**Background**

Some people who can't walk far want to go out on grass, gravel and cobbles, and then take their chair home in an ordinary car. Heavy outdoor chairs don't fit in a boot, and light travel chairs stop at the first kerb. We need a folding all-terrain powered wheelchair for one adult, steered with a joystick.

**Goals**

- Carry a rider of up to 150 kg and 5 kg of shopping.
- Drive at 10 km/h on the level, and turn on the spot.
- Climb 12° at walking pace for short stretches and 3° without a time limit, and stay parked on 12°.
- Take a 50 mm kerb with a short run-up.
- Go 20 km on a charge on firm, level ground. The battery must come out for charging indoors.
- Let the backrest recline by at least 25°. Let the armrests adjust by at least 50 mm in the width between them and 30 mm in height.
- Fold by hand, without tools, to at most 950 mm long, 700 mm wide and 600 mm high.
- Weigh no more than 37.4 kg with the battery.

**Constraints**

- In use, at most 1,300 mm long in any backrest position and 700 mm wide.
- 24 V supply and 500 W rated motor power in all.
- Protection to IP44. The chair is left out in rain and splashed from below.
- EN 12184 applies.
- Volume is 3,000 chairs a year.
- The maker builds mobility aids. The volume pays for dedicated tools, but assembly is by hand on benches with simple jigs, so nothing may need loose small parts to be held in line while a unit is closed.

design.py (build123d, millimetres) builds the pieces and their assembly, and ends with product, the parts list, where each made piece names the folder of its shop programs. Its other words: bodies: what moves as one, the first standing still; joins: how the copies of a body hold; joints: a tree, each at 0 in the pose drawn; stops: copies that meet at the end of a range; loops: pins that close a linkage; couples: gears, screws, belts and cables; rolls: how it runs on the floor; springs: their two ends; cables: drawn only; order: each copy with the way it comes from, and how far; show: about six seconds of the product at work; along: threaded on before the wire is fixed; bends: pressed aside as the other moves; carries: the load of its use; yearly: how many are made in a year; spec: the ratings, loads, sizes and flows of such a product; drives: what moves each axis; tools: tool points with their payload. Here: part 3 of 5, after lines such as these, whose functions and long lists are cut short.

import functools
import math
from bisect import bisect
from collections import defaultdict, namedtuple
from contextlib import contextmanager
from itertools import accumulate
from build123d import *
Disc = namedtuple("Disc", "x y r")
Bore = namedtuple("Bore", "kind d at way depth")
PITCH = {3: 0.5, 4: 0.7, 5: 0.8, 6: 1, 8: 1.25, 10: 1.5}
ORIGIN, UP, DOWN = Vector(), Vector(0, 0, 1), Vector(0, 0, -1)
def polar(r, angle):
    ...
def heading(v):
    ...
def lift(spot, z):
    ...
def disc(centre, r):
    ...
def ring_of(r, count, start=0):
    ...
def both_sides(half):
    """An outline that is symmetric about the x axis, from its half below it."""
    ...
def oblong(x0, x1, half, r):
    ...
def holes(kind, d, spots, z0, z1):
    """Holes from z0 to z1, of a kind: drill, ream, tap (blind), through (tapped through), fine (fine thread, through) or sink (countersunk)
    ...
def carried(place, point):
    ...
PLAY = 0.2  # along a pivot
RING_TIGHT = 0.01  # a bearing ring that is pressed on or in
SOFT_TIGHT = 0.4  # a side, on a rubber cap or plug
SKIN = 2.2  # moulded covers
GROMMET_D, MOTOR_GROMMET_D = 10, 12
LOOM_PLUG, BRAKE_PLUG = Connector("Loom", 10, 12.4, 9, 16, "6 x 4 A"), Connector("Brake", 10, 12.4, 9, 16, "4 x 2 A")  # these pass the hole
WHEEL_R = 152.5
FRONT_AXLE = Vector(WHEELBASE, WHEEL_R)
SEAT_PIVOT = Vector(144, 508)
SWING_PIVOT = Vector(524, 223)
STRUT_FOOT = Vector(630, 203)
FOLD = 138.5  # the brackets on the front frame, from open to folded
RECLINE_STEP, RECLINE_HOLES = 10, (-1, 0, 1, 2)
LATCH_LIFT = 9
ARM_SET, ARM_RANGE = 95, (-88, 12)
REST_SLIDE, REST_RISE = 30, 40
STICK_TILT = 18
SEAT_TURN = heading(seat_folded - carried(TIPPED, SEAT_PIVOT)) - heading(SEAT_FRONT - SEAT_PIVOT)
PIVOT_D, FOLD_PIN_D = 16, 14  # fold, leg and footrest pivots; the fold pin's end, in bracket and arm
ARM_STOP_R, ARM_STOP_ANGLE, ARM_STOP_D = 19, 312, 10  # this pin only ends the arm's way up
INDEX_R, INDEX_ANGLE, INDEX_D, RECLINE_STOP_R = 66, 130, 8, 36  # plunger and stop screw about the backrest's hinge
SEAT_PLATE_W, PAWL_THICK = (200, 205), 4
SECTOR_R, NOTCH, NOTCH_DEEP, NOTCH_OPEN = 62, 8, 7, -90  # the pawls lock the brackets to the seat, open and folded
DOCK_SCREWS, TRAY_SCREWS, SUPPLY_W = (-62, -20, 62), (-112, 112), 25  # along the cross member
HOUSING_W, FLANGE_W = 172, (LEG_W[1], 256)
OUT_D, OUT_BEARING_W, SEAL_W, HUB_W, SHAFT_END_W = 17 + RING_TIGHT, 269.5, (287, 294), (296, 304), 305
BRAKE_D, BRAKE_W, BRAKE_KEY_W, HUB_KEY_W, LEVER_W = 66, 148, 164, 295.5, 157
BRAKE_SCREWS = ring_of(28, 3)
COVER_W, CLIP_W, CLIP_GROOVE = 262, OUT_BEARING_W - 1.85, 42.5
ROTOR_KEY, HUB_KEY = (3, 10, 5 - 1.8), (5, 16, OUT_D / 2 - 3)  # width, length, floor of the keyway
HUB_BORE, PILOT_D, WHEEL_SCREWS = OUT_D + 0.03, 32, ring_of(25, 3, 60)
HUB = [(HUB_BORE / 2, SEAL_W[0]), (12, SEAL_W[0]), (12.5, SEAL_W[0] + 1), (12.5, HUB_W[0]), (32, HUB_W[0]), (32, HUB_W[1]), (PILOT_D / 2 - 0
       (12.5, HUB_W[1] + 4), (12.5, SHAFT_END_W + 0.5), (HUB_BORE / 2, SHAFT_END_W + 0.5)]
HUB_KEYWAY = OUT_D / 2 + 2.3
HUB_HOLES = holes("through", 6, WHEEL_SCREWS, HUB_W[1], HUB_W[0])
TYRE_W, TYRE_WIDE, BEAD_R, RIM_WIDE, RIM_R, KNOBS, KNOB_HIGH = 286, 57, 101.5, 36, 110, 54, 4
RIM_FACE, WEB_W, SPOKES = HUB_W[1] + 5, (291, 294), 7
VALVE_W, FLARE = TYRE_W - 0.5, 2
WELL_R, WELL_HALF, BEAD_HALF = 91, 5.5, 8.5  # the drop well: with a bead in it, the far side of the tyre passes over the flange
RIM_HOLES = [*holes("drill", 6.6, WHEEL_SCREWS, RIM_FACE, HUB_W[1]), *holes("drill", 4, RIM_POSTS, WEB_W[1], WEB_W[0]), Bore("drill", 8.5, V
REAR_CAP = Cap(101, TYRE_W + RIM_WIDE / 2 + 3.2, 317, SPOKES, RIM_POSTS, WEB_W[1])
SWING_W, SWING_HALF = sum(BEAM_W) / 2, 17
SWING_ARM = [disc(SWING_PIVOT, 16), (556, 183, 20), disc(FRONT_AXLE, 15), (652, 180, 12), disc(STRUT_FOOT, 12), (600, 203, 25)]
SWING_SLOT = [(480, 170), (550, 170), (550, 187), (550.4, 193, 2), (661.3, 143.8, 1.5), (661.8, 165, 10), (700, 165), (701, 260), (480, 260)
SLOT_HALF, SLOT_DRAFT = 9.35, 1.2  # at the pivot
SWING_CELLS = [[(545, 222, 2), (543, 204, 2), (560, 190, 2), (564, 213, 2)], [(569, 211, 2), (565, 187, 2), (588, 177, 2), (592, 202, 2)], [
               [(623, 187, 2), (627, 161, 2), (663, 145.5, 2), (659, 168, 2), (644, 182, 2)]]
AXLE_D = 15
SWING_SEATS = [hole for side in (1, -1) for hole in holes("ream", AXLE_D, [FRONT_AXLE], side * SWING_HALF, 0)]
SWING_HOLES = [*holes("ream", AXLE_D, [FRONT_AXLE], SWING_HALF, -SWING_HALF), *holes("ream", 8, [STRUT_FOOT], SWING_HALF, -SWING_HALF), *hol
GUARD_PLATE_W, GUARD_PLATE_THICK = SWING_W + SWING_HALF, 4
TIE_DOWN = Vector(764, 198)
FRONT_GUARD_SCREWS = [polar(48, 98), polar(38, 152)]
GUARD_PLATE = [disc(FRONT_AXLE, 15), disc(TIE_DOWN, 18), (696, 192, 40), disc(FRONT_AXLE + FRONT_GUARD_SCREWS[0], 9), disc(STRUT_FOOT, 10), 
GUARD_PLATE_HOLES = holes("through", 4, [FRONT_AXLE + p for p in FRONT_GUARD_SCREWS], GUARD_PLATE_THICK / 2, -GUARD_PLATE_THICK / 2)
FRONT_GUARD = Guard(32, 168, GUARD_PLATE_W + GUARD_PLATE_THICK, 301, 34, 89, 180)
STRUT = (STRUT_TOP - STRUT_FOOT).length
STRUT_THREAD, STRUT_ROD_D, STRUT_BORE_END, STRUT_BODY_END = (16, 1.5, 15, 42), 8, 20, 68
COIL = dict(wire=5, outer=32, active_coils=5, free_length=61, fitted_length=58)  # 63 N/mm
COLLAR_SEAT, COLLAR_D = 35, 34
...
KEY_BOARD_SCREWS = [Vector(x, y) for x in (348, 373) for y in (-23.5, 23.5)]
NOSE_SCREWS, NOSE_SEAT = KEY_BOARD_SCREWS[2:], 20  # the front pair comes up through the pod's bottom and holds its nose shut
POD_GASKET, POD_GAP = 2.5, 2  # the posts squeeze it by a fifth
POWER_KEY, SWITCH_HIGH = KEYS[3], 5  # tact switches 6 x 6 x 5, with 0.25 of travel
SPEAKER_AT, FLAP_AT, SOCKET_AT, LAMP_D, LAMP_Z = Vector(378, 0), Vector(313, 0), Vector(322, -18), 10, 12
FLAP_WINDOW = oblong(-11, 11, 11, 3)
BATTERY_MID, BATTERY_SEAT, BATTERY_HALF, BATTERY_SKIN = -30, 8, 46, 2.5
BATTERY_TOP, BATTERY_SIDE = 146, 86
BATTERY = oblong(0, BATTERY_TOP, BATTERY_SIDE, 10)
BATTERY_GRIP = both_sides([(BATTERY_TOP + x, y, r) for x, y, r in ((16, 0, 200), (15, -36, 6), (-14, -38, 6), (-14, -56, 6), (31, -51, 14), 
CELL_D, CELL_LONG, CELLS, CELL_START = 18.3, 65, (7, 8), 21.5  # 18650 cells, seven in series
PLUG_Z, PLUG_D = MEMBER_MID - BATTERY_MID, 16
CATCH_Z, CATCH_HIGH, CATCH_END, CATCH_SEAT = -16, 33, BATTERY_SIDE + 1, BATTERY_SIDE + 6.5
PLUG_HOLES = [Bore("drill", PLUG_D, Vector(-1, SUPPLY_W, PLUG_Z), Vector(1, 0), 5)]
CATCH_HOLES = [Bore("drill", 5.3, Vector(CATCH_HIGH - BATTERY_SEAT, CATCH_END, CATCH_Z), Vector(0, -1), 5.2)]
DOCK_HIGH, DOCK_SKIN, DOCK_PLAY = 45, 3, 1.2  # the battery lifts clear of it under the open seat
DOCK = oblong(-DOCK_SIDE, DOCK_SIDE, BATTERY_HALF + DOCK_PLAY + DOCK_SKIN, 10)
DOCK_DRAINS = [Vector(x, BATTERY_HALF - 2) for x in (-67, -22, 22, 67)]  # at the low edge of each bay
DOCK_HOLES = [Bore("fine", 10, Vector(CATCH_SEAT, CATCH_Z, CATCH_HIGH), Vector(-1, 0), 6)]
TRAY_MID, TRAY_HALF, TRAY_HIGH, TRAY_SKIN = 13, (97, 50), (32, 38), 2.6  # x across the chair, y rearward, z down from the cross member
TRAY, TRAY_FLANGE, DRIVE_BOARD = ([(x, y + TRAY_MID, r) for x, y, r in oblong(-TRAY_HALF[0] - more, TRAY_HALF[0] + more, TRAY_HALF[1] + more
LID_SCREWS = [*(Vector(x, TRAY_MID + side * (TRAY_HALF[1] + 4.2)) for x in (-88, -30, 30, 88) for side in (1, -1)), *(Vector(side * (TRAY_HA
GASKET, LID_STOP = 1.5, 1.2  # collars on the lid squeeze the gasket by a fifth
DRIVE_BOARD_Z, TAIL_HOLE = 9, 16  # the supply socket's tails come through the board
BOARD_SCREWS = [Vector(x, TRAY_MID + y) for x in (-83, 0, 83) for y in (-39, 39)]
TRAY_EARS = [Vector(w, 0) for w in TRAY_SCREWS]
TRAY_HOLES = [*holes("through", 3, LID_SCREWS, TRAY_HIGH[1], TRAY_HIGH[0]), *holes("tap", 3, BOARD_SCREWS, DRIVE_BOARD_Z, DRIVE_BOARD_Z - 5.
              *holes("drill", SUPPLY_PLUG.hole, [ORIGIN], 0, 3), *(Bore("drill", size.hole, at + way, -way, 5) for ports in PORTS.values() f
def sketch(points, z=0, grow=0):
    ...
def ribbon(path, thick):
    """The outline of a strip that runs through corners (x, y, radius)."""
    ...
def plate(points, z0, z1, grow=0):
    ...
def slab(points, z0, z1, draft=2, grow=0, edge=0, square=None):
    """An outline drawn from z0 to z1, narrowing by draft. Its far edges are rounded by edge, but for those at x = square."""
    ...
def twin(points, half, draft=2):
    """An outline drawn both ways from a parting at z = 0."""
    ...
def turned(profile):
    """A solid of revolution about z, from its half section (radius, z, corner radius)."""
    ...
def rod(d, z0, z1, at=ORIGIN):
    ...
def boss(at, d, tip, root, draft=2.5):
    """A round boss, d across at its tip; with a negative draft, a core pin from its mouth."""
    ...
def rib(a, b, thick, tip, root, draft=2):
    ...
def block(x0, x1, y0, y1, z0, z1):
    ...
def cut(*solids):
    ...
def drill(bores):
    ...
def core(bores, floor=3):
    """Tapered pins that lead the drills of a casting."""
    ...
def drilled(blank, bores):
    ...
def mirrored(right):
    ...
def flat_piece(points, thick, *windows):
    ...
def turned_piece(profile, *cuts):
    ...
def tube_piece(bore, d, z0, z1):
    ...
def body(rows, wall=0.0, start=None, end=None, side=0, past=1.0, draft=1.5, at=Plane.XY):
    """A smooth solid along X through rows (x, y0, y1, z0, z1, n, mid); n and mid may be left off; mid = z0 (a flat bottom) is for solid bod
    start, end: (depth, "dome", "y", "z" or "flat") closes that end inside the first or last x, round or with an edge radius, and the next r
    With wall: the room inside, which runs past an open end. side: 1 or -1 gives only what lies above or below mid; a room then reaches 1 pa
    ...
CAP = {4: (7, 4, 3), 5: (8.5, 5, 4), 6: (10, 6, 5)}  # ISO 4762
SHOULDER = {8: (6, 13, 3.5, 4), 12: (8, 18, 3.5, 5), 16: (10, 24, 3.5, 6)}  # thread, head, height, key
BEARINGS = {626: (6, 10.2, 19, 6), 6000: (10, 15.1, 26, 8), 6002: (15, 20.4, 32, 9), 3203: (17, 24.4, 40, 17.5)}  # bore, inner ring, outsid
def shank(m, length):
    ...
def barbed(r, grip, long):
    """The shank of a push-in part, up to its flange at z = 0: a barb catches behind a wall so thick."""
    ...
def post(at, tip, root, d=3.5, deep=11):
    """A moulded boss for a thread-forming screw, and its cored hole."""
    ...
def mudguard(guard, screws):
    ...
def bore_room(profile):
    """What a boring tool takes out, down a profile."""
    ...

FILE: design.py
def make_wheel_hub():
    return drilled(turned_piece(HUB, block(0, HUB_KEYWAY, -HUB_KEY[0] / 2, HUB_KEY[0] / 2, SEAL_W[0], SHAFT_END_W + 0.5)), HUB_HOLES)


def make_circlip():
    with BuildPart() as clip:
        with BuildSketch():
            Circle(CLIP_GROOVE / 2)
            with Locations((0, -1)):
                Circle(CLIP_GROOVE / 2 - 2.9, mode=Mode.SUBTRACT)
            with Locations((-6.3, -17.2), (6.3, -17.2)):
                Circle(2.8)
                Circle(1.25, mode=Mode.SUBTRACT)
            with Locations((0, -20)):
                Rectangle(7, 10, mode=Mode.SUBTRACT)
        extrude(amount=1.75)
    return clip.part


def make_shaft_seal():
    return turned_piece([(12.5, 2), (13.5, 0.5), (14.5, 0.5), (14.5, 5.5), (16, 5.5), (16, 0), (17.5, 0), (17.5, 7), (13, 7)])


def make_brake_body():
    r = BRAKE_D / 2
    with BuildPart() as brake:
        revolve(Plane.XZ * sketch([(9.5, BRAKE_W), (r - 0.6, BRAKE_W), (r, BRAKE_W + 0.6), (r, HOUSING_W), (9.5, HOUSING_W), (9.5, HOUSING_W - 3), (25, HOUSING_W - 3), (25, BRAKE_W + 12.85), (9.5, BRAKE_W + 12.85)]), Axis.Z)
        cut(*(rod(4.3, BRAKE_W, HOUSING_W, p) for p in BRAKE_SCREWS), Plane((-r - 1, 0, LEVER_W), z_dir=(1, 0, 0)) * rod(6.1, 0, 14))
    return brake.part


def make_brake_armature():
    return tube_piece(19, 49.6, BRAKE_W + 13, HOUSING_W - 7.5)


def make_brake_disc():
    return turned_piece([(5.02, BRAKE_KEY_W - 6), (9, BRAKE_KEY_W - 6), (9, HOUSING_W - 7.4), (24, HOUSING_W - 7.4), (24, HOUSING_W - 3.1), (9, HOUSING_W - 3.1), (9, HOUSING_W - 1), (5.02, HOUSING_W - 1)], block(0, 6.4, -1.5, 1.5, 0, 300))


def make_brake_lever():
    with BuildPart() as lever:
        add(rod(6, 0, 26))
        add(slab([Disc(0, 0, 7), Disc(34, 0, 5)], 22, 29, edge=2))
    return lever.part


def make_brake_cap():
    r = BRAKE_D / 2 - SOFT_TIGHT
    return turned_piece([(0, BRAKE_W - 7), (r + 1.9, BRAKE_W - 7, 3), (r + SKIN, BRAKE_W + 5), (r + 0.6, BRAKE_W + 5), (r, BRAKE_W + 4), (r - 0.08, BRAKE_W), (r - 0.6, BRAKE_W), (r - 0.8, BRAKE_W - 4.8, 0.8), (0, BRAKE_W - 4.8)])

# ---------------------------------------------------------------- Rear wheels


def rim_channel(r):
    """The tyre's bed out to a radius, from its inner flange to its outer one; two slides form it."""
    half = RIM_WIDE / 2
    side = [(r, half, 0), (BEAD_R, half - FLARE, 0), (BEAD_R, BEAD_HALF, 1.5), (WELL_R, WELL_HALF, 1)]
    return [(radius, TYRE_W + way * z, corner) for way in (-1, 1) for radius, z, corner in side[::-way]]


def rim_casting():
    inner, outer = TYRE_W - RIM_WIDE / 2 - 3.2, TYRE_W + RIM_WIDE / 2 + 3.2
    near, far = WEB_W
    under = [(WELL_R - 3.4, near, 1.5), (WELL_R - 2.9, TYRE_W - WELL_HALF - 2.4, 3), (BEAD_R - 3.2, TYRE_W - BEAD_HALF - 2.4, 1.5), (BEAD_R - 2.7, inner)]
    over = [(BEAD_R - 3, outer), (BEAD_R - 3.4, TYRE_W + BEAD_HALF + 2.4, 1.5), (WELL_R - 3, far, 3)]
    with BuildPart() as rim:
        revolve(Plane.XZ * sketch([(PILOT_D / 2 + 0.4, HUB_W[1]), (34, HUB_W[1], 2), (58, near, 4), *under, (RIM_R - 0.2, inner), *rim_channel(RIM_R), (RIM_R - 0.2, outer), *over,
                                   (59.5, far, 4), (34, RIM_FACE, 3), (PILOT_D / 2 + 0.1, RIM_FACE)]), Axis.Z)
        add([rib(polar(54, a), polar(WELL_R - 3, a), 2.2, near - 8, far - 0.5) for a in (360 * (k + 0.25) / SPOKES for k in range(SPOKES))])
    return rim.part


def make_rear_rim():
    return drilled(rim_casting(), RIM_HOLES)


def tyre_section(less):
    half, crown = TYRE_WIDE / 2 - less, WHEEL_R - KNOB_HIGH - less
    side = [(BEAD_R + less / 4, RIM_WIDE / 2 - FLARE - 1.5 * less, 0), (RIM_R + 1, RIM_WIDE / 2 - 1.5 * less, 0), (RIM_R + 9, half, 14), (crown - 3, half, 18 - less), (crown + 1.2, 0, 50)]
    return both_sides([(r, -z, corner) for r, z, corner in side])


def make_rear_tyre():
    crown = turned(both_sides([(WHEEL_R - 20, 0.6 - TYRE_WIDE / 2, 0), (WHEEL_R - 3.2, 0.6 - TYRE_WIDE / 2, 13), (WHEEL_R + 0.2, 0, 40)]))
    knobs = [crown & block(WHEEL_R - 16, WHEEL_R + 1, -5.2, 5.2, z0, z1) for z0, z1 in ((-8, 8), (11, 30), (-30, -11))]
    with BuildPart() as tyre:
        revolve(Plane.XZ * sketch(tyre_section(0)), Axis.Z)
        add([Rot(0, 0, 360 * (k + 0.5 * bool(row)) / KNOBS) * knob for row, knob in enumerate(knobs) for k in range(KNOBS)])
        cut(turned(tyre_section(3)), turned(oblong(BEAD_R - 1, BEAD_R + 3, 13 - FLARE, 0)))
    return tyre.part


def tube_section(less):
    """Blown up, it fills the tyre and the well."""
    (_, bead, _), *side = tyre_section(3.2 + less)[:5]
    return both_sides([(WELL_R + 0.4 + less, less + 0.6 - WELL_HALF, 0), (BEAD_R + 0.8 + less, less + 0.4 - BEAD_HALF, 0), (BEAD_R + 0.8 + less, bead, 0), *side])


def make_inner_tube():
    stem = Vector(WELL_R - 10, 0, VALVE_W - TYRE_W)
    with BuildPart() as tube:
        revolve(Plane.XZ * sketch(tube_section(0)), Axis.Z)
        add([Plane(stem, z_dir=(1, 0, 0)) * rod(8, 0, 10.8), Solid.make_sphere(4.1).moved(Pos(stem)), Plane(stem, z_dir=(-1, 0, -1)) * rod(7.7, 0, 18)])  # bent valve
        cut(turned(tube_section(1)))
    return tube.part


def wheel_cap(cap):
    r, top, high = cap.r, cap.top, cap.top - cap.foot
    half, flat = math.tan(math.pi / cap.petals), r - 0.9 * high
    petal = both_sides([(0.5 * flat, 0.11 * flat - 0.5 * flat * half + 1, 3), (0.85 * flat, 0.14 * flat - 0.85 * flat * half, 3)])
    petals = [Rot(0, 0, heading(cap.posts[0]) + 360 * (k + 0.5) / cap.petals) for k in range(cap.petals)]
    with BuildPart() as piece:
        revolve(Plane.XZ * sketch([(0, top), (0.26 * r, top), (0.28 * r, top - 1), (flat, top - 1, 6), (r, cap.foot), (r - 3, cap.foot), (flat - 1.2, top - 1 - SKIN, 4), (0, top - 1 - SKIN)]), Axis.Z)
        add([place * slab(petal, top - 2, top - 3 - SKIN, 20, 1.8) for place in petals])
        cut(*(place * slab(petal, top - 1, top - 3, 35) for place in petals))
        for solid, hole in (post(p, cap.seat, top - 2, deep=top - 1 - SKIN - cap.seat) for p in cap.posts):
            add(solid)
            cut(hole)
    return piece.part


def make_rear_cap():
    return wheel_cap(REAR_CAP)


# ---------------------------------------------------------------- Front suspension


def swing_slot():
    """The channel for the beam's nose and the strut, which a slide forms from above."""
    half = lambda y: SLOT_HALF + (y - SWING_PIVOT.Y) * math.tan(math.radians(SLOT_DRAFT))
    wedge = Plane.YZ * plate(both_sides([(140, -half(140), 0), (270, -half(270), 0)]), 470, 710)
    return plate(SWING_SLOT, -12, 12) & wedge


def swing_arm_casting():
    with BuildPart() as arm:
        add(twin(SWING_ARM, SWING_HALF))
        cut(swing_slot(), *(slab(cell, side * SWING_HALF, side * (SWING_HALF - 4.5), 5) for cell in SWING_CELLS for side in (1, -1)))
        core(SWING_SEATS, 0)
    return arm.part


def make_swing_arm():
    return drilled(swing_arm_casting(), SWING_HOLES)


def guard_plate_blank():
    eye = plate([disc(TIE_DOWN, 10), disc(TIE_DOWN - polar(8, 20), 10)], -5, 5)
    return flat_piece(GUARD_PLATE, GUARD_PLATE_THICK, eye, rod(AXLE_D + 0.2, -5, 5, FRONT_AXLE), rod(8.3, -5, 5, STRUT_FOOT))


def make_guard_plate():
    return drilled(guard_plate_blank(), GUARD_PLATE_HOLES)


def make_front_mudguard_right():
    return mudguard(FRONT_GUARD, [*((p, 4.5) for p in FRONT_GUARD_SCREWS), (STRUT_FOOT - FRONT_AXLE, 15)])


def make_front_mudguard_left():
    return mirrored(make_front_mudguard_right())


def make_strut_body():
    return drilled(turned(STRUT_BODY), STRUT_BORE + STRUT_EYE)


def make_strut_rod():
    return drilled(turned(STRUT_ROD), STRUT_ROD_HOLES)


def make_spring_collar():
    return turned_piece(SPRING_COLLAR)


def make_strut_spring():
    return tube_piece(COIL["outer"] - 2 * COIL["wire"], COIL["outer"], 0, COIL["fitted_length"])


def make_spring_seat():
    return tube_piece(CLEVIS_SCREW, COLLAR_D, SPRING_SEAT, CLEVIS_BASE)


def make_buffer():
    return turned_piece([(4, STRUT_BODY_END + STROKE), (7, STRUT_BODY_END + STROKE), (9, SPRING_SEAT), (4, SPRING_SEAT)])


def make_strut_clevis():
    mid, base, r = CLEVIS_HALF + CLEVIS_THICK / 2, CLEVIS_BASE + CLEVIS_THICK / 2, CLEVIS_WIDE / 2
    with BuildPart() as clevis:
        add(Plane.YZ * plate(ribbon([(-mid, STRUT + r, 0), (-mid, base, 1.5 * CLEVIS_THICK), (mid, base, 1.5 * CLEVIS_THICK), (mid, STRUT + r, 0)], CLEVIS_THICK), -r, r))
        add(Plane.XZ * plate([(-r, 0), (r, 0), Disc(0, STRUT, r)], -20, 20), mode=Mode.INTERSECT)
        cut(rod(CLEVIS_SCREW, CLEVIS_BASE, CLEVIS_BASE + CLEVIS_THICK))
        drill(CLEVIS_HOLES)
    return clevis.part


# ---------------------------------------------------------------- Roller wheels


def tread_outside(roller):
    """Ribs whose crests lie on the wheel's circle."""
    crest = lambda z: math.sqrt(WHEEL_R**2 - z * z) - roller.axis
    pitch, points = 2 * roller.half / roller.ribs, []
    for k in range(roller.ribs):
        for along, low in ((0.07, 1), (0.16, 0.25), (0.32, 0), (0.68, 0), (0.84, 0.25), (0.93, 1)):
            z = pitch * (k + along) - roller.half
            end = low == 1 and abs(z) > roller.half - 1
            points.append((crest(z) - RIB_DEEP * (0.45 if end else low), math.copysign(roller.half, z) if end else z))
    return points


def tread(roller, core_r):
    return turned_piece([*tread_outside(roller), (core_r[1], roller.half), (core_r[0], 0), (core_r[1], -roller.half)])


def make_large_tread():
    return tread(LARGE, LARGE_CORE_R)


def make_small_tread():
    return tread(SMALL, SMALL_CORE_R)


def roller_core(half_section):
    return turned_piece([*half_section, *((r, -z) for r, z in half_section[-2:0:-1])])


def core_seat(roller):
    """A bearing's seat, as it is bored after moulding."""
    floor = roller.seat - BEARINGS[626][3]
    return [(CORE_SEAT_R + 0.5, roller.seat), (CORE_SEAT_R, roller.seat - 0.5), (CORE_SEAT_R, floor), (CORE_BORE_R, floor)]


def cored_seat(roller):
    r, floor = core_seat(roller)[2]
    return [(r - 0.25, roller.seat), (r - 0.35, floor + 0.3), (CORE_BORE_R, floor + 0.3), (CORE_BORE_R - 0.3, 0)]


def large_core_moulding():
    return roller_core([(LARGE_CORE_R[0], 0), (LARGE_CORE_R[1], LARGE.half), (26.8, LARGE.half), (26.4, 2.3), (12.7, 2.3), (12.4, LARGE.seat), *cored_seat(LARGE)])


def small_core_moulding():
    return roller_core([(SMALL_CORE_R[0], 0), (SMALL_CORE_R[1], SMALL.seat), *cored_seat(SMALL)])


def seated(moulding, roller):
    room = bore_room(core_seat(roller))
    with BuildPart() as piece:
        add(moulding)
        cut(room, room.mirror(Plane.XY))
    return piece.part


def make_large_core():
    return seated(large_core_moulding(), LARGE)


def make_small_core():
    return seated(small_core_moulding(), SMALL)


def collared_sleeve(bore, d, collar, half):
    """A spacer whose collars rest in the bore round it, until its pin or axle lifts them clear."""
    side = [(d / 2, half), (d / 2, half - 2), (collar / 2, half - 2), (collar / 2, half - 4), (d / 2, half - 4)]
    return turned_piece([(bore / 2, -half), *((r, -z) for r, z in side), *side[::-1], (bore / 2, half)])


def make_roller_spacer(roller):
    return collared_sleeve(SPACER_BORE, SPACER_D, SPACER_COLLAR, roller.seat - BEARINGS[626][3])


def on_large(u, radial, side=1):
    """A point of a fork, from its place along and across the next large roller."""
    return Vector((p := polar(radial, 180 / PAIRS) + polar(u, 180 / PAIRS - 90)).X, side * p.Y)


FORK_FACE, FORK_LEG = LARGE.seat + RING_PROUD + PLAY, (SMALL.seat + RING_PROUD + 0.1, 41)
FORK_SIDE = [(86.5, 6, 6), (94.5, 7.2, 2), (97, 10, 2), (*tuple(on_large(FORK_FACE, 104.5))[:2], 2), (*tuple(on_large(FORK_FACE, 121))[:2], 1.5), (121, FORK_LEG[1], 3),
             (134.5, FORK_LEG[1], 1.5), (134.5, FORK_LEG[0], 1.5), (105.3, FORK_LEG[0], 1), (102.6, 20, 60)]
FORK = [Disc(FORK_EYE, 0, 7.5), *((x, -y, r) for x, y, r in FORK_SIDE), (101, 0, 100), *FORK_SIDE[::-1]]
FORK_HOLES = [*holes("drill", 6.1, [(FORK_EYE, 0)], FORK_HALF, -FORK_HALF),
              *(Bore("ream", ROLLER_PIN, Vector(SMALL.axis, side * FORK_LEG[1]), Vector(0, -side), 6) for side in (1, -1)),
              *(Bore("drill", ROLLER_PIN, on_large(FORK_FACE, LARGE.axis, side), on_large(1, 0, side), LARGE_PIN / 2 + 0.1 - FORK_FACE) for side in (1, -1))]


def fork_moulding():
    with BuildPart() as fork:
        add(twin(FORK, FORK_HALF, 1))
        cut(*(boss(p, d, side * FORK_HALF, 0, -1) for p, d in (((FORK_EYE, 0), 5.6), ((93.3, 0), 8.6), ((113.5, 40.3), 3.2), ((113.5, -40.3), 3.2)) for side in (1, -1)))
    return fork.part


def make_roller_fork():
    return drilled(fork_moulding(), FORK_HOLES)


def star_casting():
    with BuildPart() as star:
        add(slab(STAR, FORK_HALF, STAR_FACE, 4, edge=1.5))
        spokes = [rib(ORIGIN, p, 3, FORK_HALF - 1, STAR_FACE) for p in STAR_BOLTS]
        cut(slab(STAR, FORK_HALF, STAR_FACE - 3, 5, -3).cut(*spokes, *(boss(p, 14, FORK_HALF - 1, STAR_FACE) for p in STAR_BOLTS)))
        add([boss(ORIGIN, 39, STAR_HUB, STAR_FACE - 0.5), boss(ORIGIN, 34, 0, STAR_FACE - 2), boss(ORIGIN, 39, FORK_HALF - 0.5, STAR_FACE - 2)])
        cut(boss(ORIGIN, 31.5, STAR_HUB, STAR_SEAT + 0.4, -2.5), boss(ORIGIN, 28, STAR_SEAT + 0.4, 0, -2.5))
    return star.part


STAR_BORE = [(16.5, STAR_HUB), (16 - RING_TIGHT / 2, STAR_HUB - 0.5), (16 - RING_TIGHT / 2, STAR_SEAT), (14, STAR_SEAT)]


def make_carrier_star():
    return drilled(star_casting().cut(bore_room(STAR_BORE)), STAR_HOLES)


def make_front_cap():
    return wheel_cap(FRONT_CAP)


def make_front_axle():
    return drilled(turned(AXLE), AXLE_HOLES)


def make_bearing_spacer():
    return collared_sleeve(15.3, 20, 26.6, STAR_SEAT)


# ---------------------------------------------------------------- Seat


def seat_tube_blank():
    (rear_end, front_end), side = SEAT_ENDS, -SEAT_HALF
    with BuildPart() as tube:
        with BuildLine() as path:
            FilletPolyline((rear_end, 0), (rear_end, side), (front_end, side), (front_end, 0), radius=SEAT_BEND)
        with BuildSketch(Plane((rear_end, 0, 0), z_dir=(0, -1, 0))):
            Circle(SEAT_TUBE / 2)
            Circle(SEAT_TUBE / 2 - SEAT_WALL, mode=Mode.SUBTRACT)
        sweep(path=path.wire())
    return tube.part


def make_seat_tube():
    return drilled(seat_tube_blank(), SEAT_TUBE_HOLES)


def make_seat_pan():
    return flat_piece(PAN, PAN_THICK, *(plate(vent, -2, 2) for vent in PAN_VENTS))


def make_seat_plate():
    half = (SEAT_PLATE_W[1] - SEAT_PLATE_W[0]) / 2
    notch = plate(oblong(SECTOR_R - NOTCH_DEEP, SECTOR_R + 5, NOTCH / 2, 0.8), -half, half)
    with BuildPart() as piece:
        add(rod(2 * SECTOR_R, -half, half, SEAT_PIVOT) & plate(SECTOR, -half, half))
        extrude(sketch(SEAT_PLATE_TAIL, -half), 2 * half, UP)
        cut(*(Pos(SEAT_PIVOT) * Rot(0, 0, NOTCH_OPEN - turn) * notch for turn in (0, FOLD + SEAT_TURN)))
        cut(plate(SEAT_PLATE_WINDOW, -half, half), rod(SEAT_HUB_D + 0.2, -half, half, SEAT_PIVOT), *(rod(6.3, -half, half, p) for p in SEAT_BOLT_SPOTS))
    return piece.part


def make_seat_hub():
    return drilled(tube_piece(SEAT_HUB_BORE, SEAT_HUB_D, *SEAT_HUB_W), SEAT_HUB_HOLES)


def make_seat_cushion():
    with BuildPart() as cushion:
        add(body(CUSHION, draft=2, **CUSHION_ENDS))
        split(bisect_by=Plane.XY)
    return cushion.part


def make_belt_anchor():
    return flat_piece(ANCHOR, ANCHOR_THICK, rod(6.3, -2, 2), plate(ANCHOR_SLOT, -2, 2))


def belt_half(strap, end):
    bolt, mid, t, half = SEAT_BOLT_SPOTS[1], SEAT_PLATE_W[1] + ANCHOR_THICK / 2, WEBBING, (BELT_W[1] - BELT_W[0]) / 2
    low, high, sewn, eye = bolt.Y + ANCHOR_BAR[0], bolt.Y + ANCHOR_BAR[1], bolt.Y + BELT_SEWN, ANCHOR_THICK / 2 + 0.05
    loop = [(low - t, mid - eye - t, t), (high + 2, mid - eye - t, 3), (high + 8, mid - t, 3), (sewn, mid - t, 0), (sewn, mid, 0), (BELT_TOP, mid, 0), (BELT_TOP, mid + t, 0),
            (high + 8, mid + t, 3), (high + 2, mid + eye + t, 3), (low - t, mid + eye + t, t)]
    with BuildPart() as belt:
        add(Plane.YZ * plate(loop, bolt.X - half, bolt.X + half - 1))
        cut(Plane.YZ * plate([(low, mid - eye), (high, mid - eye), (high, mid + eye), (low, mid + eye)], 0, 400))
        add([strap, end])
    return belt.part


def make_lap_belt():
    (x0, y0, _), (x1, y1, _) = BELT_TAIL[-2:]
    half, end = (BELT_W[1] - BELT_W[0]) / 2, BELT_DRIFT[1][1]
    plan = Plane.XZ * plate([*((x, w - half, 15) for x, w in BELT_DRIFT), *((x, w + half, 15) for x, w in BELT_DRIFT[::-1])], -600, -400)
    slider = plate(oblong(-12, 2, 3, 2.5), end - half - 6, end + half + 6)
    return belt_half(plate(ribbon(BELT_TAIL, WEBBING), 100, 230) & plan, Pos(x1, y1) * Rot(0, 0, heading(Vector(x1 - x0, y1 - y0))) * slider)


def make_belt_buckle():
    buckle = slab(BUCKLE, 193, 167, 1, edge=3).fuse(slab(BUCKLE, 193, 216.5, 1, -2, 1.5))
    return mirrored(belt_half(plate(ribbon([BELT_TAIL[0], (170, BELT_TOP, 0)], WEBBING), *BELT_W), buckle))


def make_cushion_zip():
    pull = plate([Disc(0, 0, 1.2), Disc(-11, 0, 1.8)], -0.6, 0.6).cut(plate([Disc(-6, 0, 0.5), Disc(-11, 0, 0.9)], -1, 1))
    with BuildPart() as sliders:
        add(plate(oblong(-3, 0, 8, 1), -1.5, 1.5))
        add([Pos(-2, side * 5) * Rot(0, 0, -12 * side) * pull for side in (1, -1)])
    return sliders.part


# ---------------------------------------------------------------- Backrest


def under(place, depth=0):
    """All that lies under a tilted frame."""
    return place * block(-600, 600, -600, 600, -300, -depth)


@functools.cache
def backrest_outside():
    with BuildPart() as shell:
        add(body(BACKREST, side=1, **BACK_ENDS))
        add([slab(pedestal, 64, 18, -2) & under(HANDLE_AT) for pedestal in PEDESTALS])
        add([boss(p, 13, HOOK_SEAT, 12) for p in HOOK_SPOTS])
        cut(boss((BACK_FOOT - BACK_FOOT_R, 0), 2 * BACK_FOOT_R - 6, -1, 70, 3))
        cut(slab(WELL, 70, LEDGE[1], 3, -4.8), *(slab(window, LEDGE[1] + 1, LEDGE[0] - 1, 4) for window in WELL_WINDOWS))
        core(HOOK_HOLES, 6)
    return shell.part


@functools.cache
def backrest_inside():
    ribs = [rib(a, b, 2, RIB_TIPS, 62, 1.2) for a, b in BACK_RIBS] + [rib(p, (p.X, p.Y * 1.25), 2.4, RIB_TIPS, 62, 1.2) for p in EAR_SCREWS]
    ribs += [rib((410, 0), (500, 0), 2, RIB_TIPS + 6, 62, 1.2), rib((51, -196), (51, 196), 2, 40, 62, 1.2)]
    keep = slab(WELL, RIB_TIPS, 70, -2, -3.8).fuse(*ribs, *(boss(p, 11, RIB_TIPS - 2, 62, 1) for p in EAR_SCREWS))
    with BuildPart() as room:
        add(body(BACKREST, BACK_SKIN, side=1, **BACK_ENDS))
        cut(keep)
        add(slab(WELL, RIB_TIPS - 1, LEDGE[0], 3, -6.4))
        add([slab(pedestal, 10, 64, 2.5, -2.2) & under(HANDLE_AT, 8) & block(0, 500, -190, 190, 0, 70) for pedestal in PEDESTALS])
        add([boss(h.at, 4.6, h.at.Z - 0.5, h.at.Z + 13, -1.5) for h in BACK_SEATS])
    return room.part


def make_backrest():
    with BuildPart() as backrest:
        add(backrest_outside())
        cut(backrest_inside())
        drill(BACK_HOLES)
    return backrest.part


def recline_slot(z0, z1):
    ends = [INDEX_ANGLE - RECLINE_STEP * k for k in (RECLINE_HOLES[-1], RECLINE_HOLES[0])]
    with BuildSketch(Plane.XY.offset(z0)) as slot:
        SlotArc(Edge.make_three_point_arc(*(polar(RECLINE_STOP_R, a) for a in (ends[0] + 0.3, sum(ends) / 2, ends[1] - 0.3))), CAP[5][0] + 0.3)
    return Solid.extrude(slot.sketch.face(), UP * (z1 - z0))


def make_back_ear_right():
    leaf, mid = EAR_W - EAR_THICK / 2, EAR_TOP - EAR_THICK / 2
    flange = ribbon([(EAR_BEND - 12, leaf, 0), (mid, leaf, 1.5 * EAR_THICK), (mid, EAR_REACH, 0)], EAR_THICK)
    with BuildPart() as ear:
        extrude(sketch(EAR, EAR_W - EAR_THICK), EAR_THICK, UP)
        add(Plane.YZ * plate(flange, *EAR_FLANGE))
        cut(recline_slot(EAR_W - EAR_THICK, EAR_W), *(Plane((p.X, EAR_TOP, p.Y), z_dir=(0, -1, 0)) * rod(EAR_SCREW, 0, EAR_THICK) for p in EAR_SCREWS[2:]))
        drill(EAR_HOLES)
    return ear.part


def make_back_ear_left():
    return mirrored(make_back_ear_right())


def make_back_pad():
    with BuildPart() as pad:
        add(slab(BACK_PAD, 0, -BACK_PAD_PROUD, 4, edge=9))
        add(slab(WELL, 0, LEDGE[0], 4, -8))
    return pad.part


def reflector_strip(z0, z1, wide):
    with BuildSketch(Plane.XY.offset(z0)) as strip:
        SlotArc(Edge.make_three_point_arc(*REFLECTOR), wide)
    return Solid.extrude(strip.sketch.face(), UP * (z1 - z0))


def make_reflector():
    with BuildPart() as reflector:
        add(reflector_strip(0, REFLECTOR_THICK, REFLECTOR_WIDE))
    return reflector.part


HANDLE_POCKETS = [[(p.X + x, p.Y + y, r) for x, y, r in oblong(-7, 7.5, 6.2, 4)] for p in HANDLE_SCREWS]


def make_handle():
    top = HANDLE_HIGH
    feet = [slab([(-30, side * 150, 3), (43, side * 150, 3), (43, side * 210, 3), (-30, side * 210, 3)][::side], -1, top, -2.5) for side in (1, -1)]
    with BuildPart() as handle:
        add(slab(HANDLE, 0, top, edge=8))
        cut(slab(HANDLE, 0, top - HANDLE_SKIN - 0.6, 2.5, -HANDLE_SKIN, edge=5).cut(*feet, *(rib(a, b, 2, 3, top) for a, b in HANDLE_RIBS), *(slab(slot, 0.5, top, -2.5, 2) for slot in HANDLE_SLOTS[1::2])))
        cut(*(slab(pocket, top, 5, 2.5) for pocket in HANDLE_POCKETS), *(slab(slot, top, 3, 2.5) for slot in HANDLE_SLOTS), *(boss(p, 6, 5, 0, -3) for p in HANDLE_SCREWS))
        cut(reflector_strip(top - 1, top, REFLECTOR_WIDE + 0.4))
    return handle.part


def make_bag_hook():
    with BuildPart() as hook:
        add(boss(ORIGIN, 17, HOOK_HIGH, 0, 1))
        add(slab([Disc(4, 0, 6), Disc(27, 0, 6)], 0, HOOK_FLOOR, edge=2))
        cut(boss(ORIGIN, 11.5, HOOK_HIGH, HOOK_FLOOR, -1), boss(ORIGIN, 5.6, HOOK_FLOOR, 0, -0.6), boss((26, 0), 5, HOOK_FLOOR, 0, -2))
    return hook.part


def case_floor(above=0):
    """All that lies under the floor of the case, in its own frame."""
    return under(CASE_AT.inverse() * Pos(0, 0, LEDGE[1] + above))


def make_case_base():
    with BuildPart() as case:
        add(slab(CASE, 0, -95, 4, -ZIP_PROUD).cut(case_floor()))
        cut(slab(CASE, 0, -95, 4, -ZIP_PROUD - CASE_WALL).cut(case_floor(CASE_WALL)))
        cut(*(rod(5.5, (p := carried(CASE_AT.inverse(), lift(spot, LEDGE[1] + 2))).Z - 4, p.Z + 4, p) for spot in CASE_SCREWS))
    return case.part


def make_case_lid():
    with BuildPart() as lid:
        add(slab(CASE, 0, LID_HIGH, 10, -ZIP_PROUD, edge=20))
        cut(slab(CASE, 0, LID_HIGH - CASE_WALL, 10, -ZIP_PROUD - CASE_WALL, edge=20 - CASE_WALL))
    return lid.part


@functools.cache
def case_band():
    return twin(CASE, ZIP_HALF, 22).cut(slab(CASE, 0, ZIP_HALF, 10, -ZIP_PROUD), slab(CASE, 0, -ZIP_HALF, 4, -ZIP_PROUD))


HINGE_ZONE = block(-20, 30, -CASE_HINGE, CASE_HINGE, -10, 10)


def make_case_zip():
    with BuildPart() as zip_band:
        add(case_band().cut(HINGE_ZONE))
        add(Pos(272, 143.2) * Rot(0, 0, -8.5) * plate(oblong(-14, 14, 3, 2.5), -3, 4))  # sliders
    return zip_band.part


def make_case_hinge():
    with BuildPart() as tape:
        add(case_band() & HINGE_ZONE)
    return tape.part


def make_zip_tag():
    with BuildPart() as tag:
        add(Pos(268, 139.6) * Rot(0, 0, -8.5) * plate([(-24, -0.2, 1), (22, -0.2, 1), (26, 4, 1.5), (-14, 5, 3)], ZIP_HALF, ZIP_HALF + 1.5))
    return tag.part


# ---------------------------------------------------------------- Arms and armrests


def post_slot(start, end, half):
    return [disc(on_post(start), half), disc(on_post(end), half)]


def arm_mouth():
    return slab(post_slot(-12, 20, POST_HALF + 0.8), ARM_W[0], POST_W[1])

def arm_casting():
    inner, outer = ARM_W
    keep = [boss(ORIGIN, 25, inner, outer, 1.5), boss(ORIGIN, CAP_SEAT_D + 7, ARM_RECESS - ARM_SKIN, outer), *(boss(p, 7.6, inner, outer, 1.5) for p in ARM_POSTS)]
    keep += [rib(p, p + polar(12, POST_SLOPE + 90), thick, inner + 1, outer, 1.5) for p, thick in zip(ARM_POSTS[1:], (4, 6.4))]
    angle = ARM_STOP_ANGLE - ARM_SET - ARM_RANGE[1]
    aside = polar(ARM_STOP_D / 2 + 2.92, angle - 90)
    keep.append(rib(aside + polar(8, angle), aside + polar(33, angle), 5, inner, outer, 2.6))
    near, far = (on_edge(along, -2) for along in (LUG_SPAN[0] + 1, LUG_SPAN[1] - 1))
    keep += [rib(a, b, 3.4, inner + 0.5, outer, 1.2) for a, b in ((near, ORIGIN), (near, ARM_POSTS[0]), (far, ARM_POSTS[0]), (on_edge(LUG_SPAN[0], -3.6), on_edge(LUG_SPAN[1], -3.6)))]  # behind the lug
    keep.append(boss(on_edge(LUG_SPAN[0] - 8, -5.5), 5, inner + 1, outer, 1.2))
    keep.append(rib(ARM_POSTS[0], on_edge(sum(LUG_SPAN) / 2, -70), 4.4, inner + 7, outer, 1.2))  # the loom passes over it
    keep.append(boss(ORIGIN, 2 * ARM_ROOT, inner - 1, outer).cut(slab(ARM_LIMB, inner - 2, outer - ARM_ROOT_SKIN, 2.5, -ARM_ROOT_SKIN + 0.6, edge=ARM_ROUND - 5)))
    keep += [rib(on_post(along, side * (POST_HALF + 2.9)), on_post(along, side * 45), 4.8, POST_W[0] - 1, outer) for along in POST_GUIDES for side in (1, -1)]
    rise = (RISE_SCREW, RISE_SCREW + REST_RISE)
    with BuildPart() as arm:
        add(slab(ARM_LIMB, inner, outer, edge=ARM_ROUND))
        cut(slab(ABOVE_HEAD, inner, outer, -2))
        cut(slab(ARM_LIMB, inner, outer - ARM_SKIN, 2.5, -ARM_SKIN, edge=ARM_ROUND - 3.6).cut(*keep, slab(ABOVE_HEAD, inner, outer, -2.5, ARM_SKIN), slab(post_slot(*rise, POST_HALF + 1.5), POST_W[1], outer, -2.5)))
        cut(arm_mouth(), slab(post_slot(*rise, 11), outer, RISE_FLOOR, 3))
        cut(slab(post_slot(rise[0] + 0.2, rise[1] - 0.2, 3.2), RISE_FLOOR, POST_W[1], -3), boss(ORIGIN, CAP_SEAT_D, ARM_CAP_W, ARM_RECESS, -2))
        cut(boss(ORIGIN, CAP_SEAT_D + 4.3, ARM_CAP_W, outer, 3))
        core(ARM_HOLES, 0.5 * ARM_SKIN)
    return arm.part


@functools.cache
def make_arm_right():
    return drilled(arm_casting(), ARM_HOLES)


def make_arm_left():
    return mirrored(make_arm_right())


def make_arm_post():
    return drilled(flat_piece(POST, POST_THICK), POST_HOLES)


def make_arm_head():
    slots = [plate([Disc(x, -w, 2.85) for w in (KNOB_W - 0.2, KNOB_W - REST_SLIDE + 0.2)], -5, 5) for x in KNOBS_AT]
    tab = block(POST_TOP.X - POST_TAB - 0.15, POST_TOP.X + POST_TAB + 0.15, -POST_W[1] - 0.15, 0.15 - POST_W[0], -5, 5)
    return flat_piece(HEAD, HEAD_THICK, *slots, tab, plate(HEAD_WINDOW, -5, 5), rod(GROMMET_D, -5, 5, (POST_TOP.X, -ARM_PORT_W)))


def make_arm_lid():
    return flat_piece(ARM_LID, LID_THICK, *(rod(4.5, -2, 2, p) for p in ARM_POSTS))


def make_arm_cap():
    r, face = CAP_SEAT_D / 2, ARM_CAP_W
    return turned_piece([(0, face + 3.4), (r - 4, face + 3, 6), (r + 2, face + 1, 0.6), (r + 2, face), (r + SOFT_TIGHT, face), (r + 0.25, face - 4), (r - 0.4, face - 5), (r - 2, face - 5), (r - 2.2, face + 0.4), (r - 5, face + 1.1), (0, face + 1.4)])


def make_disc_spring():
    """Four in series, as fitted."""
    (bore, d, thick), high = DISC, DISC_SPRING / DISCS
    with BuildPart() as stack:
        for k in range(DISCS):
            inside, outside = ((k * high + (high - thick) * (turn % 2)) for turn in (k, k + 1))
            revolve(Plane.XZ * sketch([(bore / 2, inside - 0.01 * (k == 2)), (d / 2, outside - 0.01 * (k % 2)), (d / 2, outside + thick), (bore / 2, inside + thick)]), Axis.Z)
    return stack.part


def make_shim():
    return tube_piece(FOLD_PIN_D, 20, 0, SHIM)


def make_thumb_screw():
    with BuildPart() as screw:
        revolve(Plane.XZ * sketch([*shank(5, 16), (5, 0), (5, 7.5), (9.5, 7.5), (10, 8), (10, 11), (9.5, 11.5), (0, 11.5)]), Axis.Z)
        with Locations((0, 0, 9.5)), PolarLocations(10.4, 18):
            Cylinder(0.9, 4, mode=Mode.SUBTRACT)
    return screw.part


def half_shell(points, far, edge, square, wall=SKIN, floor=SKIN, keep=()):
    """One half of an armrest or pod, from the seam."""
    room = slab(points, REST_SEAM, far + math.copysign(floor, REST_SEAM - far), 2.5, -wall, edge - wall, square)
    return slab(points, REST_SEAM, far, 2, 0, edge, square).cut(room.cut(*keep) if keep else room)


def across(x, wide, reach):
    return [Disc(x, -reach, wide / 2), Disc(x, reach, wide / 2)]


def armrest_base_casting():
    bosses = [boss(p, d, high, 0) for spots, d, high in ((REST_SCREWS, 11.5, REST_SEAM - 1), (STRAP_SCREWS, 8.5, 9), (KNOB_SPOTS, 9.4, 10)) for p in spots]
    with BuildPart() as base:
        add(half_shell(REST, 0, 6, REST_ENDS[1], 2.5, REST_FLOOR, bosses))
        add([rib(a, b, 2, REST_RIB_HIGH, 1, 1.2) for a, b in REST_RIBS])
        cut(slab(across(POST_TOP.X, 11, 17), 0, REST_FLOOR, -3))
        cut(*(boss(p, 8.6, 0, REST_SEAM - 4, -2.5) for p in REST_SCREWS), *(boss(p, 4.2, REST_SEAM - 4, REST_SEAM - 1, -3) for p in REST_SCREWS))
    return base.part


def make_armrest_base():
    return drilled(armrest_base_casting(), REST_HOLES)


def with_posts(shell, posts):
    with BuildPart() as piece:
        add([shell, *(solid for solid, _ in posts)])
        cut(*(hole for _, hole in posts))
    return piece.part


def make_armrest_top():
    shell = half_shell(REST, REST_TOP, 7.5, REST_ENDS[1], floor=3).cut(slab(PAD, REST_TOP, REST_TOP - 1, 2, 0.3))
    shell += slab(across(REST_ENDS[1] - 1 - REST_LIP / 2, REST_LIP, 20.4), REST_TOP - 1, REST_TOP + 2.4, 4, edge=1.6)
    return with_posts(shell, [post(p, REST_SEAM - 1, REST_TOP - 2, deep=16) for p in REST_SCREWS])


def make_armrest_pad():
    with BuildPart() as pad:
        add(slab(PAD, 0, PAD_THICK, 4, edge=2))
        cut(plate(PAD, PAD_THICK - 0.4, PAD_THICK, -3).cut(plate(PAD, 0, PAD_THICK + 1, -3.9)))  # the stitches, as a seam
    return pad.part


def make_pod_strap():
    return flat_piece(STRAP, STRAP_THICK, *(rod(d, -2, 2, p) for d, spots in ((4.5, STRAP_SCREWS), (3.9, POD_SCREWS)) for p in spots))


def pod_holes(points):
    nose = max(x for x, _, _ in points)
    return [Bore("drill", LOOM_PLUG.hole, Vector(POD_START - 1, 0, LEAD_PORT), Vector(1, 0), 5), Bore("drill", LAMP_D, Vector(nose + 1, 0, LAMP_Z), Vector(-1, 0), 4.5)]


def pod_bottom(points, *windows):
    posts = [(boss(p, 7.4, REST_SEAM, 1, 0.7), boss(p, 4.2, 0, REST_SEAM, -0.5)) for p in POD_SCREWS]
    return with_posts(half_shell(points, 0, 6, POD_START).cut(*windows), posts)


def stick_pod_bottom_moulding():
    with BuildPart() as pod:
        add(pod_bottom(STICK_POD, *(rod(2, 0, SKIN, SPEAKER_AT + p) for p in [ORIGIN, *ring_of(5, 6)])))
        for p in NOSE_SCREWS:
            wall = Vector(p.X, math.copysign(REST_HALF - 3.4, p.Y))
            add([boss(p, 8, NOSE_SEAT + 2, 1.6, 0.7), boss(p, 5.4, KEY_BOARD_Z, NOSE_SEAT, 1), rib(p, wall, 4.4, REST_SEAM - 1, 4.5, 0.7)])
            cut(boss(p, 4.8, NOSE_SEAT, 0, 0.7), boss(p, 2.5, KEY_BOARD_Z, NOSE_SEAT, 0.7))
    return pod.part


def make_stick_pod_bottom():
    return drilled(stick_pod_bottom_moulding(), pod_holes(STICK_POD))


def lamp_pod_bottom_moulding():
    return pod_bottom(LAMP_POD, rod(8, 0, SKIN, SOCKET_AT))


def make_lamp_pod_bottom():
    return drilled(lamp_pod_bottom_moulding(), pod_holes(LAMP_POD))


def moved(points, by):
    return [(x + by.X, y + by.Y, r) for x, y, r in points]


def pod_top(points, windows, posts=()):
    return with_posts(half_shell(points, REST_TOP, 7, POD_START).cut(*windows), [*(post(p, REST_SEAM, REST_TOP - 1, deep=16) for p in POD_SCREWS), *posts])


def make_pod_gasket():
    return flat_piece(STICK_POD, POD_GASKET, plate(STICK_POD, -POD_GASKET, POD_GASKET, -SKIN))


KEY_CAP = oblong(-4.2, 4.2, 5.2, 2.5)


def make_stick_pod_top():
    low, top = REST_TOP - SKIN, REST_TOP
    windows = [rod(STICK_D + 0.4, low, top, STICK_AT), *(rod(3.4, low, top, p) for p in STICK_SCREWS), plate(DISPLAY, low, top, -1.5), plate(DISPLAY, top - 1, top, 0.2)]
    windows += [*(plate(moved(KEY_CAP, p), low, top, 0.3) for p in KEYS), plate(STICK_POD, REST_SEAM - 1, REST_SEAM + POD_GAP, 1)]
    return pod_top(STICK_POD, windows, [post(p, KEY_BOARD_Z + BOARD_THICK, top - 1, 2.2, 6) for p in KEY_BOARD_SCREWS])


def make_lamp_pod_top():
    return pod_top(LAMP_POD, [plate(moved(FLAP_WINDOW, FLAP_AT), REST_TOP - SKIN, REST_TOP)])


def make_display_window():
    return flat_piece(DISPLAY, 1)


def make_keypad():
    """Each key stands on a thin web over its own cell; a bead round them all is squeezed against the pod."""
    under, board, web = REST_TOP - SKIN, KEY_BOARD_Z + BOARD_THICK, 0.6
    mat, cell = oblong(375.6, 400.4, 21.6, 3), oblong(-5.2, 5.2, 6.4, 2)
    with BuildPart() as keypad:
        add([slab(mat, board, under, 1), slab(mat, under, under + 0.3, 10, -0.3).cut(slab(mat, under, under + 0.3, -10, -1.2))])
        cut(*(slab(moved(cell, p), board, under - web, 1) for p in KEYS))
        add([slab(moved(KEY_CAP, p), under, REST_TOP + 1.2, 2, edge=0.8) for p in KEYS])
        add([boss(p, 4, board + SWITCH_HIGH + 0.15, under - web) for p in KEYS])
    return keypad.part


def make_key_board():
    with BuildPart() as board:
        extrude(sketch(KEY_BOARD), BOARD_THICK, UP)
        cut(*(rod(2.4, 0, BOARD_THICK, p) for p in KEY_BOARD_SCREWS))
    return board.part


def make_usb_flap():
    with BuildPart() as flap:
        add(slab([(x, y, 2) for x, y, _ in both_sides([(-14, -9, 0), (-10, -13.5, 0), (10, -13.5, 0), (14, -9, 0)])], 0, 2, 8))
        add([slab(oblong(-22, -10, 5.5, 2), 0, 1.6, 8), slab(oblong(10, 22, 5, 4.5), 0, 1.6, 8)])
        add(slab(FLAP_WINDOW, 0, -2, 1, SOFT_TIGHT).cut(slab(FLAP_WINDOW, -2, 0, 1, -1.4)))
    return flap.part


def make_usb_module():
    with BuildPart() as module:
        add([block(-13, 13, -13, 13, -1.5, 0), block(-10, 10, -10, 10, -16, -1.5)])
        cut(block(-7, -2, -6.3, 6.3, -9, 0), plate(oblong(2.6, 5.4, 4.3, 1.3), -7, 0))  # USB-A and USB-C
    return module.part


def make_lamp():
    return turned_piece([*barbed(LAMP_D / 2, 2.8, 9), (6, 0), (6, 1), (3, 2, 5), (0, 2)])


def make_charge_socket():
    return turned_piece([*barbed(4, SKIN + 0.05, 14), (5.5, 0), (5.5, 1.5), (2.8, 1.5), (2.8, -8), (0, -8)])


def make_speaker():
    return turned_piece([(8.5, 0), (10, 0), (10, 2), (6, 4), (0, 4), (0, 1.2)])


def make_joystick_base():
    cone = math.tan(math.radians(STICK_TILT))
    top, r = REST_TOP + 4, STICK_D / 2
    return turned_piece([(0, 16), (r, 16), (r, REST_TOP), (21.5, REST_TOP), (21.5, top, 1.5), (3.16 + (top - STICK_PIVOT) * cone, top), (3.16, STICK_PIVOT), (0, STICK_PIVOT)],
                        Solid.make_sphere(5.1).moved(Pos(0, 0, STICK_PIVOT)), *(rod(3, REST_TOP, top - 0.5, p - STICK_AT) for p in STICK_SCREWS))


def make_joystick_lever():
    with BuildPart() as lever:
        revolve(Plane.XZ * sketch([(0, STICK_PIVOT), (3, STICK_PIVOT), (3, 68), (5.5, 68), (8.6, STICK_TOP, 4), (0, STICK_TOP + 0.6)]), Axis.Z)
        add(Solid.make_sphere(5).moved(Pos(0, 0, STICK_PIVOT)))
    return lever.part


def make_joystick_gaiter():
    z = REST_TOP + 4
    folds = [point for r, k in ((19, 0), (15, 1), (11, 2), (7.5, 3)) for point in ((r, z + 6.5 * k, 0), (r - 0.4, z + 6.5 * k + 6.5, 2.4))]
    return turned_piece([(17.5, z), *folds, (3, z + 26), (3, z + 24.5), (5.5, z + 24), (6, z + 18), (9.5, z + 17.5), (10, z + 11.5), (13.5, z + 11), (14, z + 5), (17.2, z + 4.5)])


# ---------------------------------------------------------------- Battery and controller


def battery_half(side, keep=()):
    with BuildPart() as half:
        add([slab(BATTERY, 0, side * BATTERY_HALF, 1, edge=8), slab(BATTERY_GRIP, 0, side * 11, edge=4)])
        room = slab(BATTERY, 0, side * (BATTERY_HALF - BATTERY_SKIN), 1, -BATTERY_SKIN, edge=5.5)
        cut(room.cut(*keep) if keep else room, slab(BATTERY_GRIP, 0, side * (11 - BATTERY_SKIN), 2, -BATTERY_SKIN))
        tongue = plate(BATTERY, -1.2, 0, -1.3 + 0.05 * (side < 0)).cut(plate(BATTERY, -2, 1, -BATTERY_SKIN - (side < 0)), block(BATTERY_TOP - 14 + (side < 0), BATTERY_TOP + 6, (side < 0) - 70, 70 - (side < 0), -2, 1))
        add(tongue, mode=Mode.ADD if side > 0 else Mode.SUBTRACT)  # it locates the halves for the weld
    return half.part


def make_battery_front():
    return drilled(battery_half(1), PLUG_HOLES)


def battery_back_moulding():
    x, y = CATCH_HIGH - BATTERY_SEAT, BATTERY_SIDE - 2
    return battery_half(-1, [rib((x - 4, y), (x + 4, y), 7.6, CATCH_Z + 7, -BATTERY_HALF, 0.6)])


def make_battery_back():
    return drilled(battery_back_moulding(), CATCH_HOLES)


def make_cell_pack():
    long, wide, deep = CELLS[0] * CELL_D, CELLS[1] * CELL_D, BATTERY_HALF - BATTERY_SKIN
    x0, low = CELL_START - CELL_D / 2, -38
    with BuildPart() as pack:
        with Locations((x0 + long / 2, 0, low + CELL_LONG / 2)), GridLocations(CELL_D, CELL_D, *CELLS):
            Cylinder(CELL_D / 2 - 0.15, CELL_LONG)
        add([plate(oblong(x0, x0 + long, wide / 2, 9), z, z + 5) for z in (low - 1, low + CELL_LONG - 4)])  # holders
        add([block(x0 + 10, x0 + long - 10, 10 - wide / 2, wide / 2 - 10, *z) for z in ((-deep, low - 1), (low + CELL_LONG + 1, deep))])  # pad; management board under its pad
    return pack.part


def make_battery_plug():
    return turned_piece([*barbed(PLUG_D / 2, 2.95, 9), (10, 0), (10, 1.5), (5.5, 1.5), (5.5, 7), (0, 7)])


def make_dock_socket():
    return turned_piece([*barbed(PLUG_D / 2, DOCK_SKIN + 0.05, 7), (10, 0), (10, 3.4), (5.55, 3.4), (5.55, -2.1), (0, -2.1)])


def dock_pad():
    """A slide flattens the seat of the catch, and cores its hole."""
    pad = turned([(0, -4), (3.9, -4), (4.1, 0), (10, 0), (12, 60), (0, 60)])
    return Plane(DOCK_HOLES[0].at, z_dir=(1, 0, 0)) * pad


def dock_moulding():
    rests = [rib((x, -50), (x, 50), 2, BATTERY_SEAT, 0, 1) for x in (-45, 0, 45)]
    with BuildPart() as dock:
        add([slab(DOCK, DOCK_HIGH, 0, 1, edge=2), slab([(CATCH_END, CATCH_Z - 13, 3), (CATCH_SEAT + 0.5, CATCH_Z - 13, 3), (CATCH_SEAT + 0.5, CATCH_Z + 13, 3), (CATCH_END, CATCH_Z + 13, 3)], DOCK_HIGH, CATCH_HIGH - 14, 1)])
        cut(slab(DOCK, DOCK_HIGH, DOCK_SKIN, 1, -DOCK_SKIN).cut(*rests))
        cut(dock_pad(), *(rod(5.5, 0, DOCK_SKIN, (w, PLUG_Z)) for w in DOCK_SCREWS), rod(PLUG_D, 0, DOCK_SKIN, (SUPPLY_W, PLUG_Z)), *(rod(4, 0, DOCK_SKIN, p) for p in DOCK_DRAINS))
    return dock.part


def make_battery_dock():
    return drilled(dock_moulding(), DOCK_HOLES)


def tray_casting():
    low, top = TRAY_HIGH
    with BuildPart() as tray:
        add([slab(TRAY, low, 0, 1.5, edge=2), slab(TRAY_FLANGE, top, low), slab([disc(p, 6.5) for p in TRAY_EARS], top, low)])
        add([*(boss(p, 9, 0, low, 1.5) for p in TRAY_EARS), rib(*TRAY_EARS, 2.6, 0, low, 1.5)])
        cut(slab(TRAY, top, 3, 2, 0.3 - TRAY_SKIN).cut(*(rib(p, (p.X, p.Y + (p.Y - TRAY_MID) / 2), 7, DRIVE_BOARD_Z, 0) for p in BOARD_SCREWS)))
        cut(*(boss(p, 4.9, mouth_z, tip, -2) for p in TRAY_EARS for mouth_z, tip in ((0, 17), (top, 21))))
    return tray.part


def make_controller_tray():
    return drilled(tray_casting(), TRAY_HOLES)


def make_controller_gasket():
    return flat_piece(TRAY_FLANGE, GASKET, plate(TRAY, -1, 1, -1), *(rod(5.8, -1, 1, p) for p in LID_SCREWS))


def make_controller_lid():
    with BuildPart() as lid:
        add([slab(TRAY_FLANGE, 0, 2.5), slab(TRAY, 2.5, 5, 30, -1), *(rod(5.6, -LID_STOP, 0, p) for p in LID_SCREWS)])
        cut(slab(TRAY, 0, 2.6, 30, -2), *(rod(3.4, -LID_STOP, 2.5, p) for p in LID_SCREWS))
    return lid.part


def make_drive_board():
    with BuildPart() as board:
        extrude(sketch(DRIVE_BOARD), BOARD_THICK, UP)
        cut(*(rod(3.2, 0, BOARD_THICK, p) for p in BOARD_SCREWS), rod(TAIL_HOLE, 0, BOARD_THICK))
    return board.part


def make_thermal_pad():
    with BuildPart() as pad:
        add(block(-21, 21, -19, -4, 3, DRIVE_BOARD_Z))
    return pad.part


# ---------------------------------------------------------------- Assembly

PIECES, PLACES, BODIES = {}, defaultdict(list), defaultdict(list, seat=[])
JOINS, JOINTS, STOPS, LOOPS, COUPLES, SPRINGS, BENDS, CABLES, DRIVES, ROLLING = ([] for _ in range(10))
ORDER = [[]]
HANDS = {1: "right", -1: "left"}
HANDED = set()
OPEN = {"latch": LATCH_LIFT, "fold": FOLD}
BLACK, GREY, ORANGE, RED = "#1d1e20", "#3a3c3f", "#e2571c", "#c01f1a"
CAST, STEEL = "aluminium A380", "structural steel S355"


def made(name, material, finish, handed=False, **more):
    for full in [f"{name} {hand}" for hand in HANDS.values()] if handed else [name]:
        PIECES[full] = {"folder": full.lower().replace(" ", "_").replace("-", "_"), "material": material, "finish": finish, **more}
    if handed:
        HANDED.add(name)


def bought(name, sold_as, material=None, finish=None, grams=None, **more):
    given = {"material": material, "finish": finish, "grams": grams}
    PIECES[name] = {"bought": sold_as, **{k: v for k, v in given.items() if v}, **more}
    return name


def thread(male, d, pitch, a, b):
    return {"male": male, "d": d, "pitch": pitch, "from": list(lift(ORIGIN, a) if isinstance(a, (int, float)) else a), "to": list(lift(ORIGIN, b) if isinstance(b, (int, float)) else b)}


def button(m, length):
    return bought(f"Button screw M{m}x{length}", f"ISO7380 M{m}x{length}", finish="blackened steel")


def cap_screw(m, length):
    return bought(f"Cap screw M{m}x{length}", f"ISO4762 M{m}x{length}")


def tapping(d, length):
    return bought(f"Tapping screw {d}x{length}", f"TAPPING {d}x{length}", finish="blackened steel")


def dowel(d, length):
    return bought(f"Dowel pin {d}x{length}", f"ISO2338 {d}x{length}")


def hard_dowel(d, length):
    return bought(f"Hardened pin {d}x{length}", f"hardened dowel pin ISO8734 {d} x {length}", "bearing steel 100Cr6", "steel")


def shoulder(d, length, screwed):
    m = SHOULDER[d][0]
    return bought(f"Shoulder screw {d}x{length}", f"low-head shoulder screw {d} x {length}, M{m} x {screwed}, 12.9, length to order, with locking patch", "alloy steel 12.9", "blackened steel", threads=[thread(True, m, PITCH[m], 0, -screwed)])
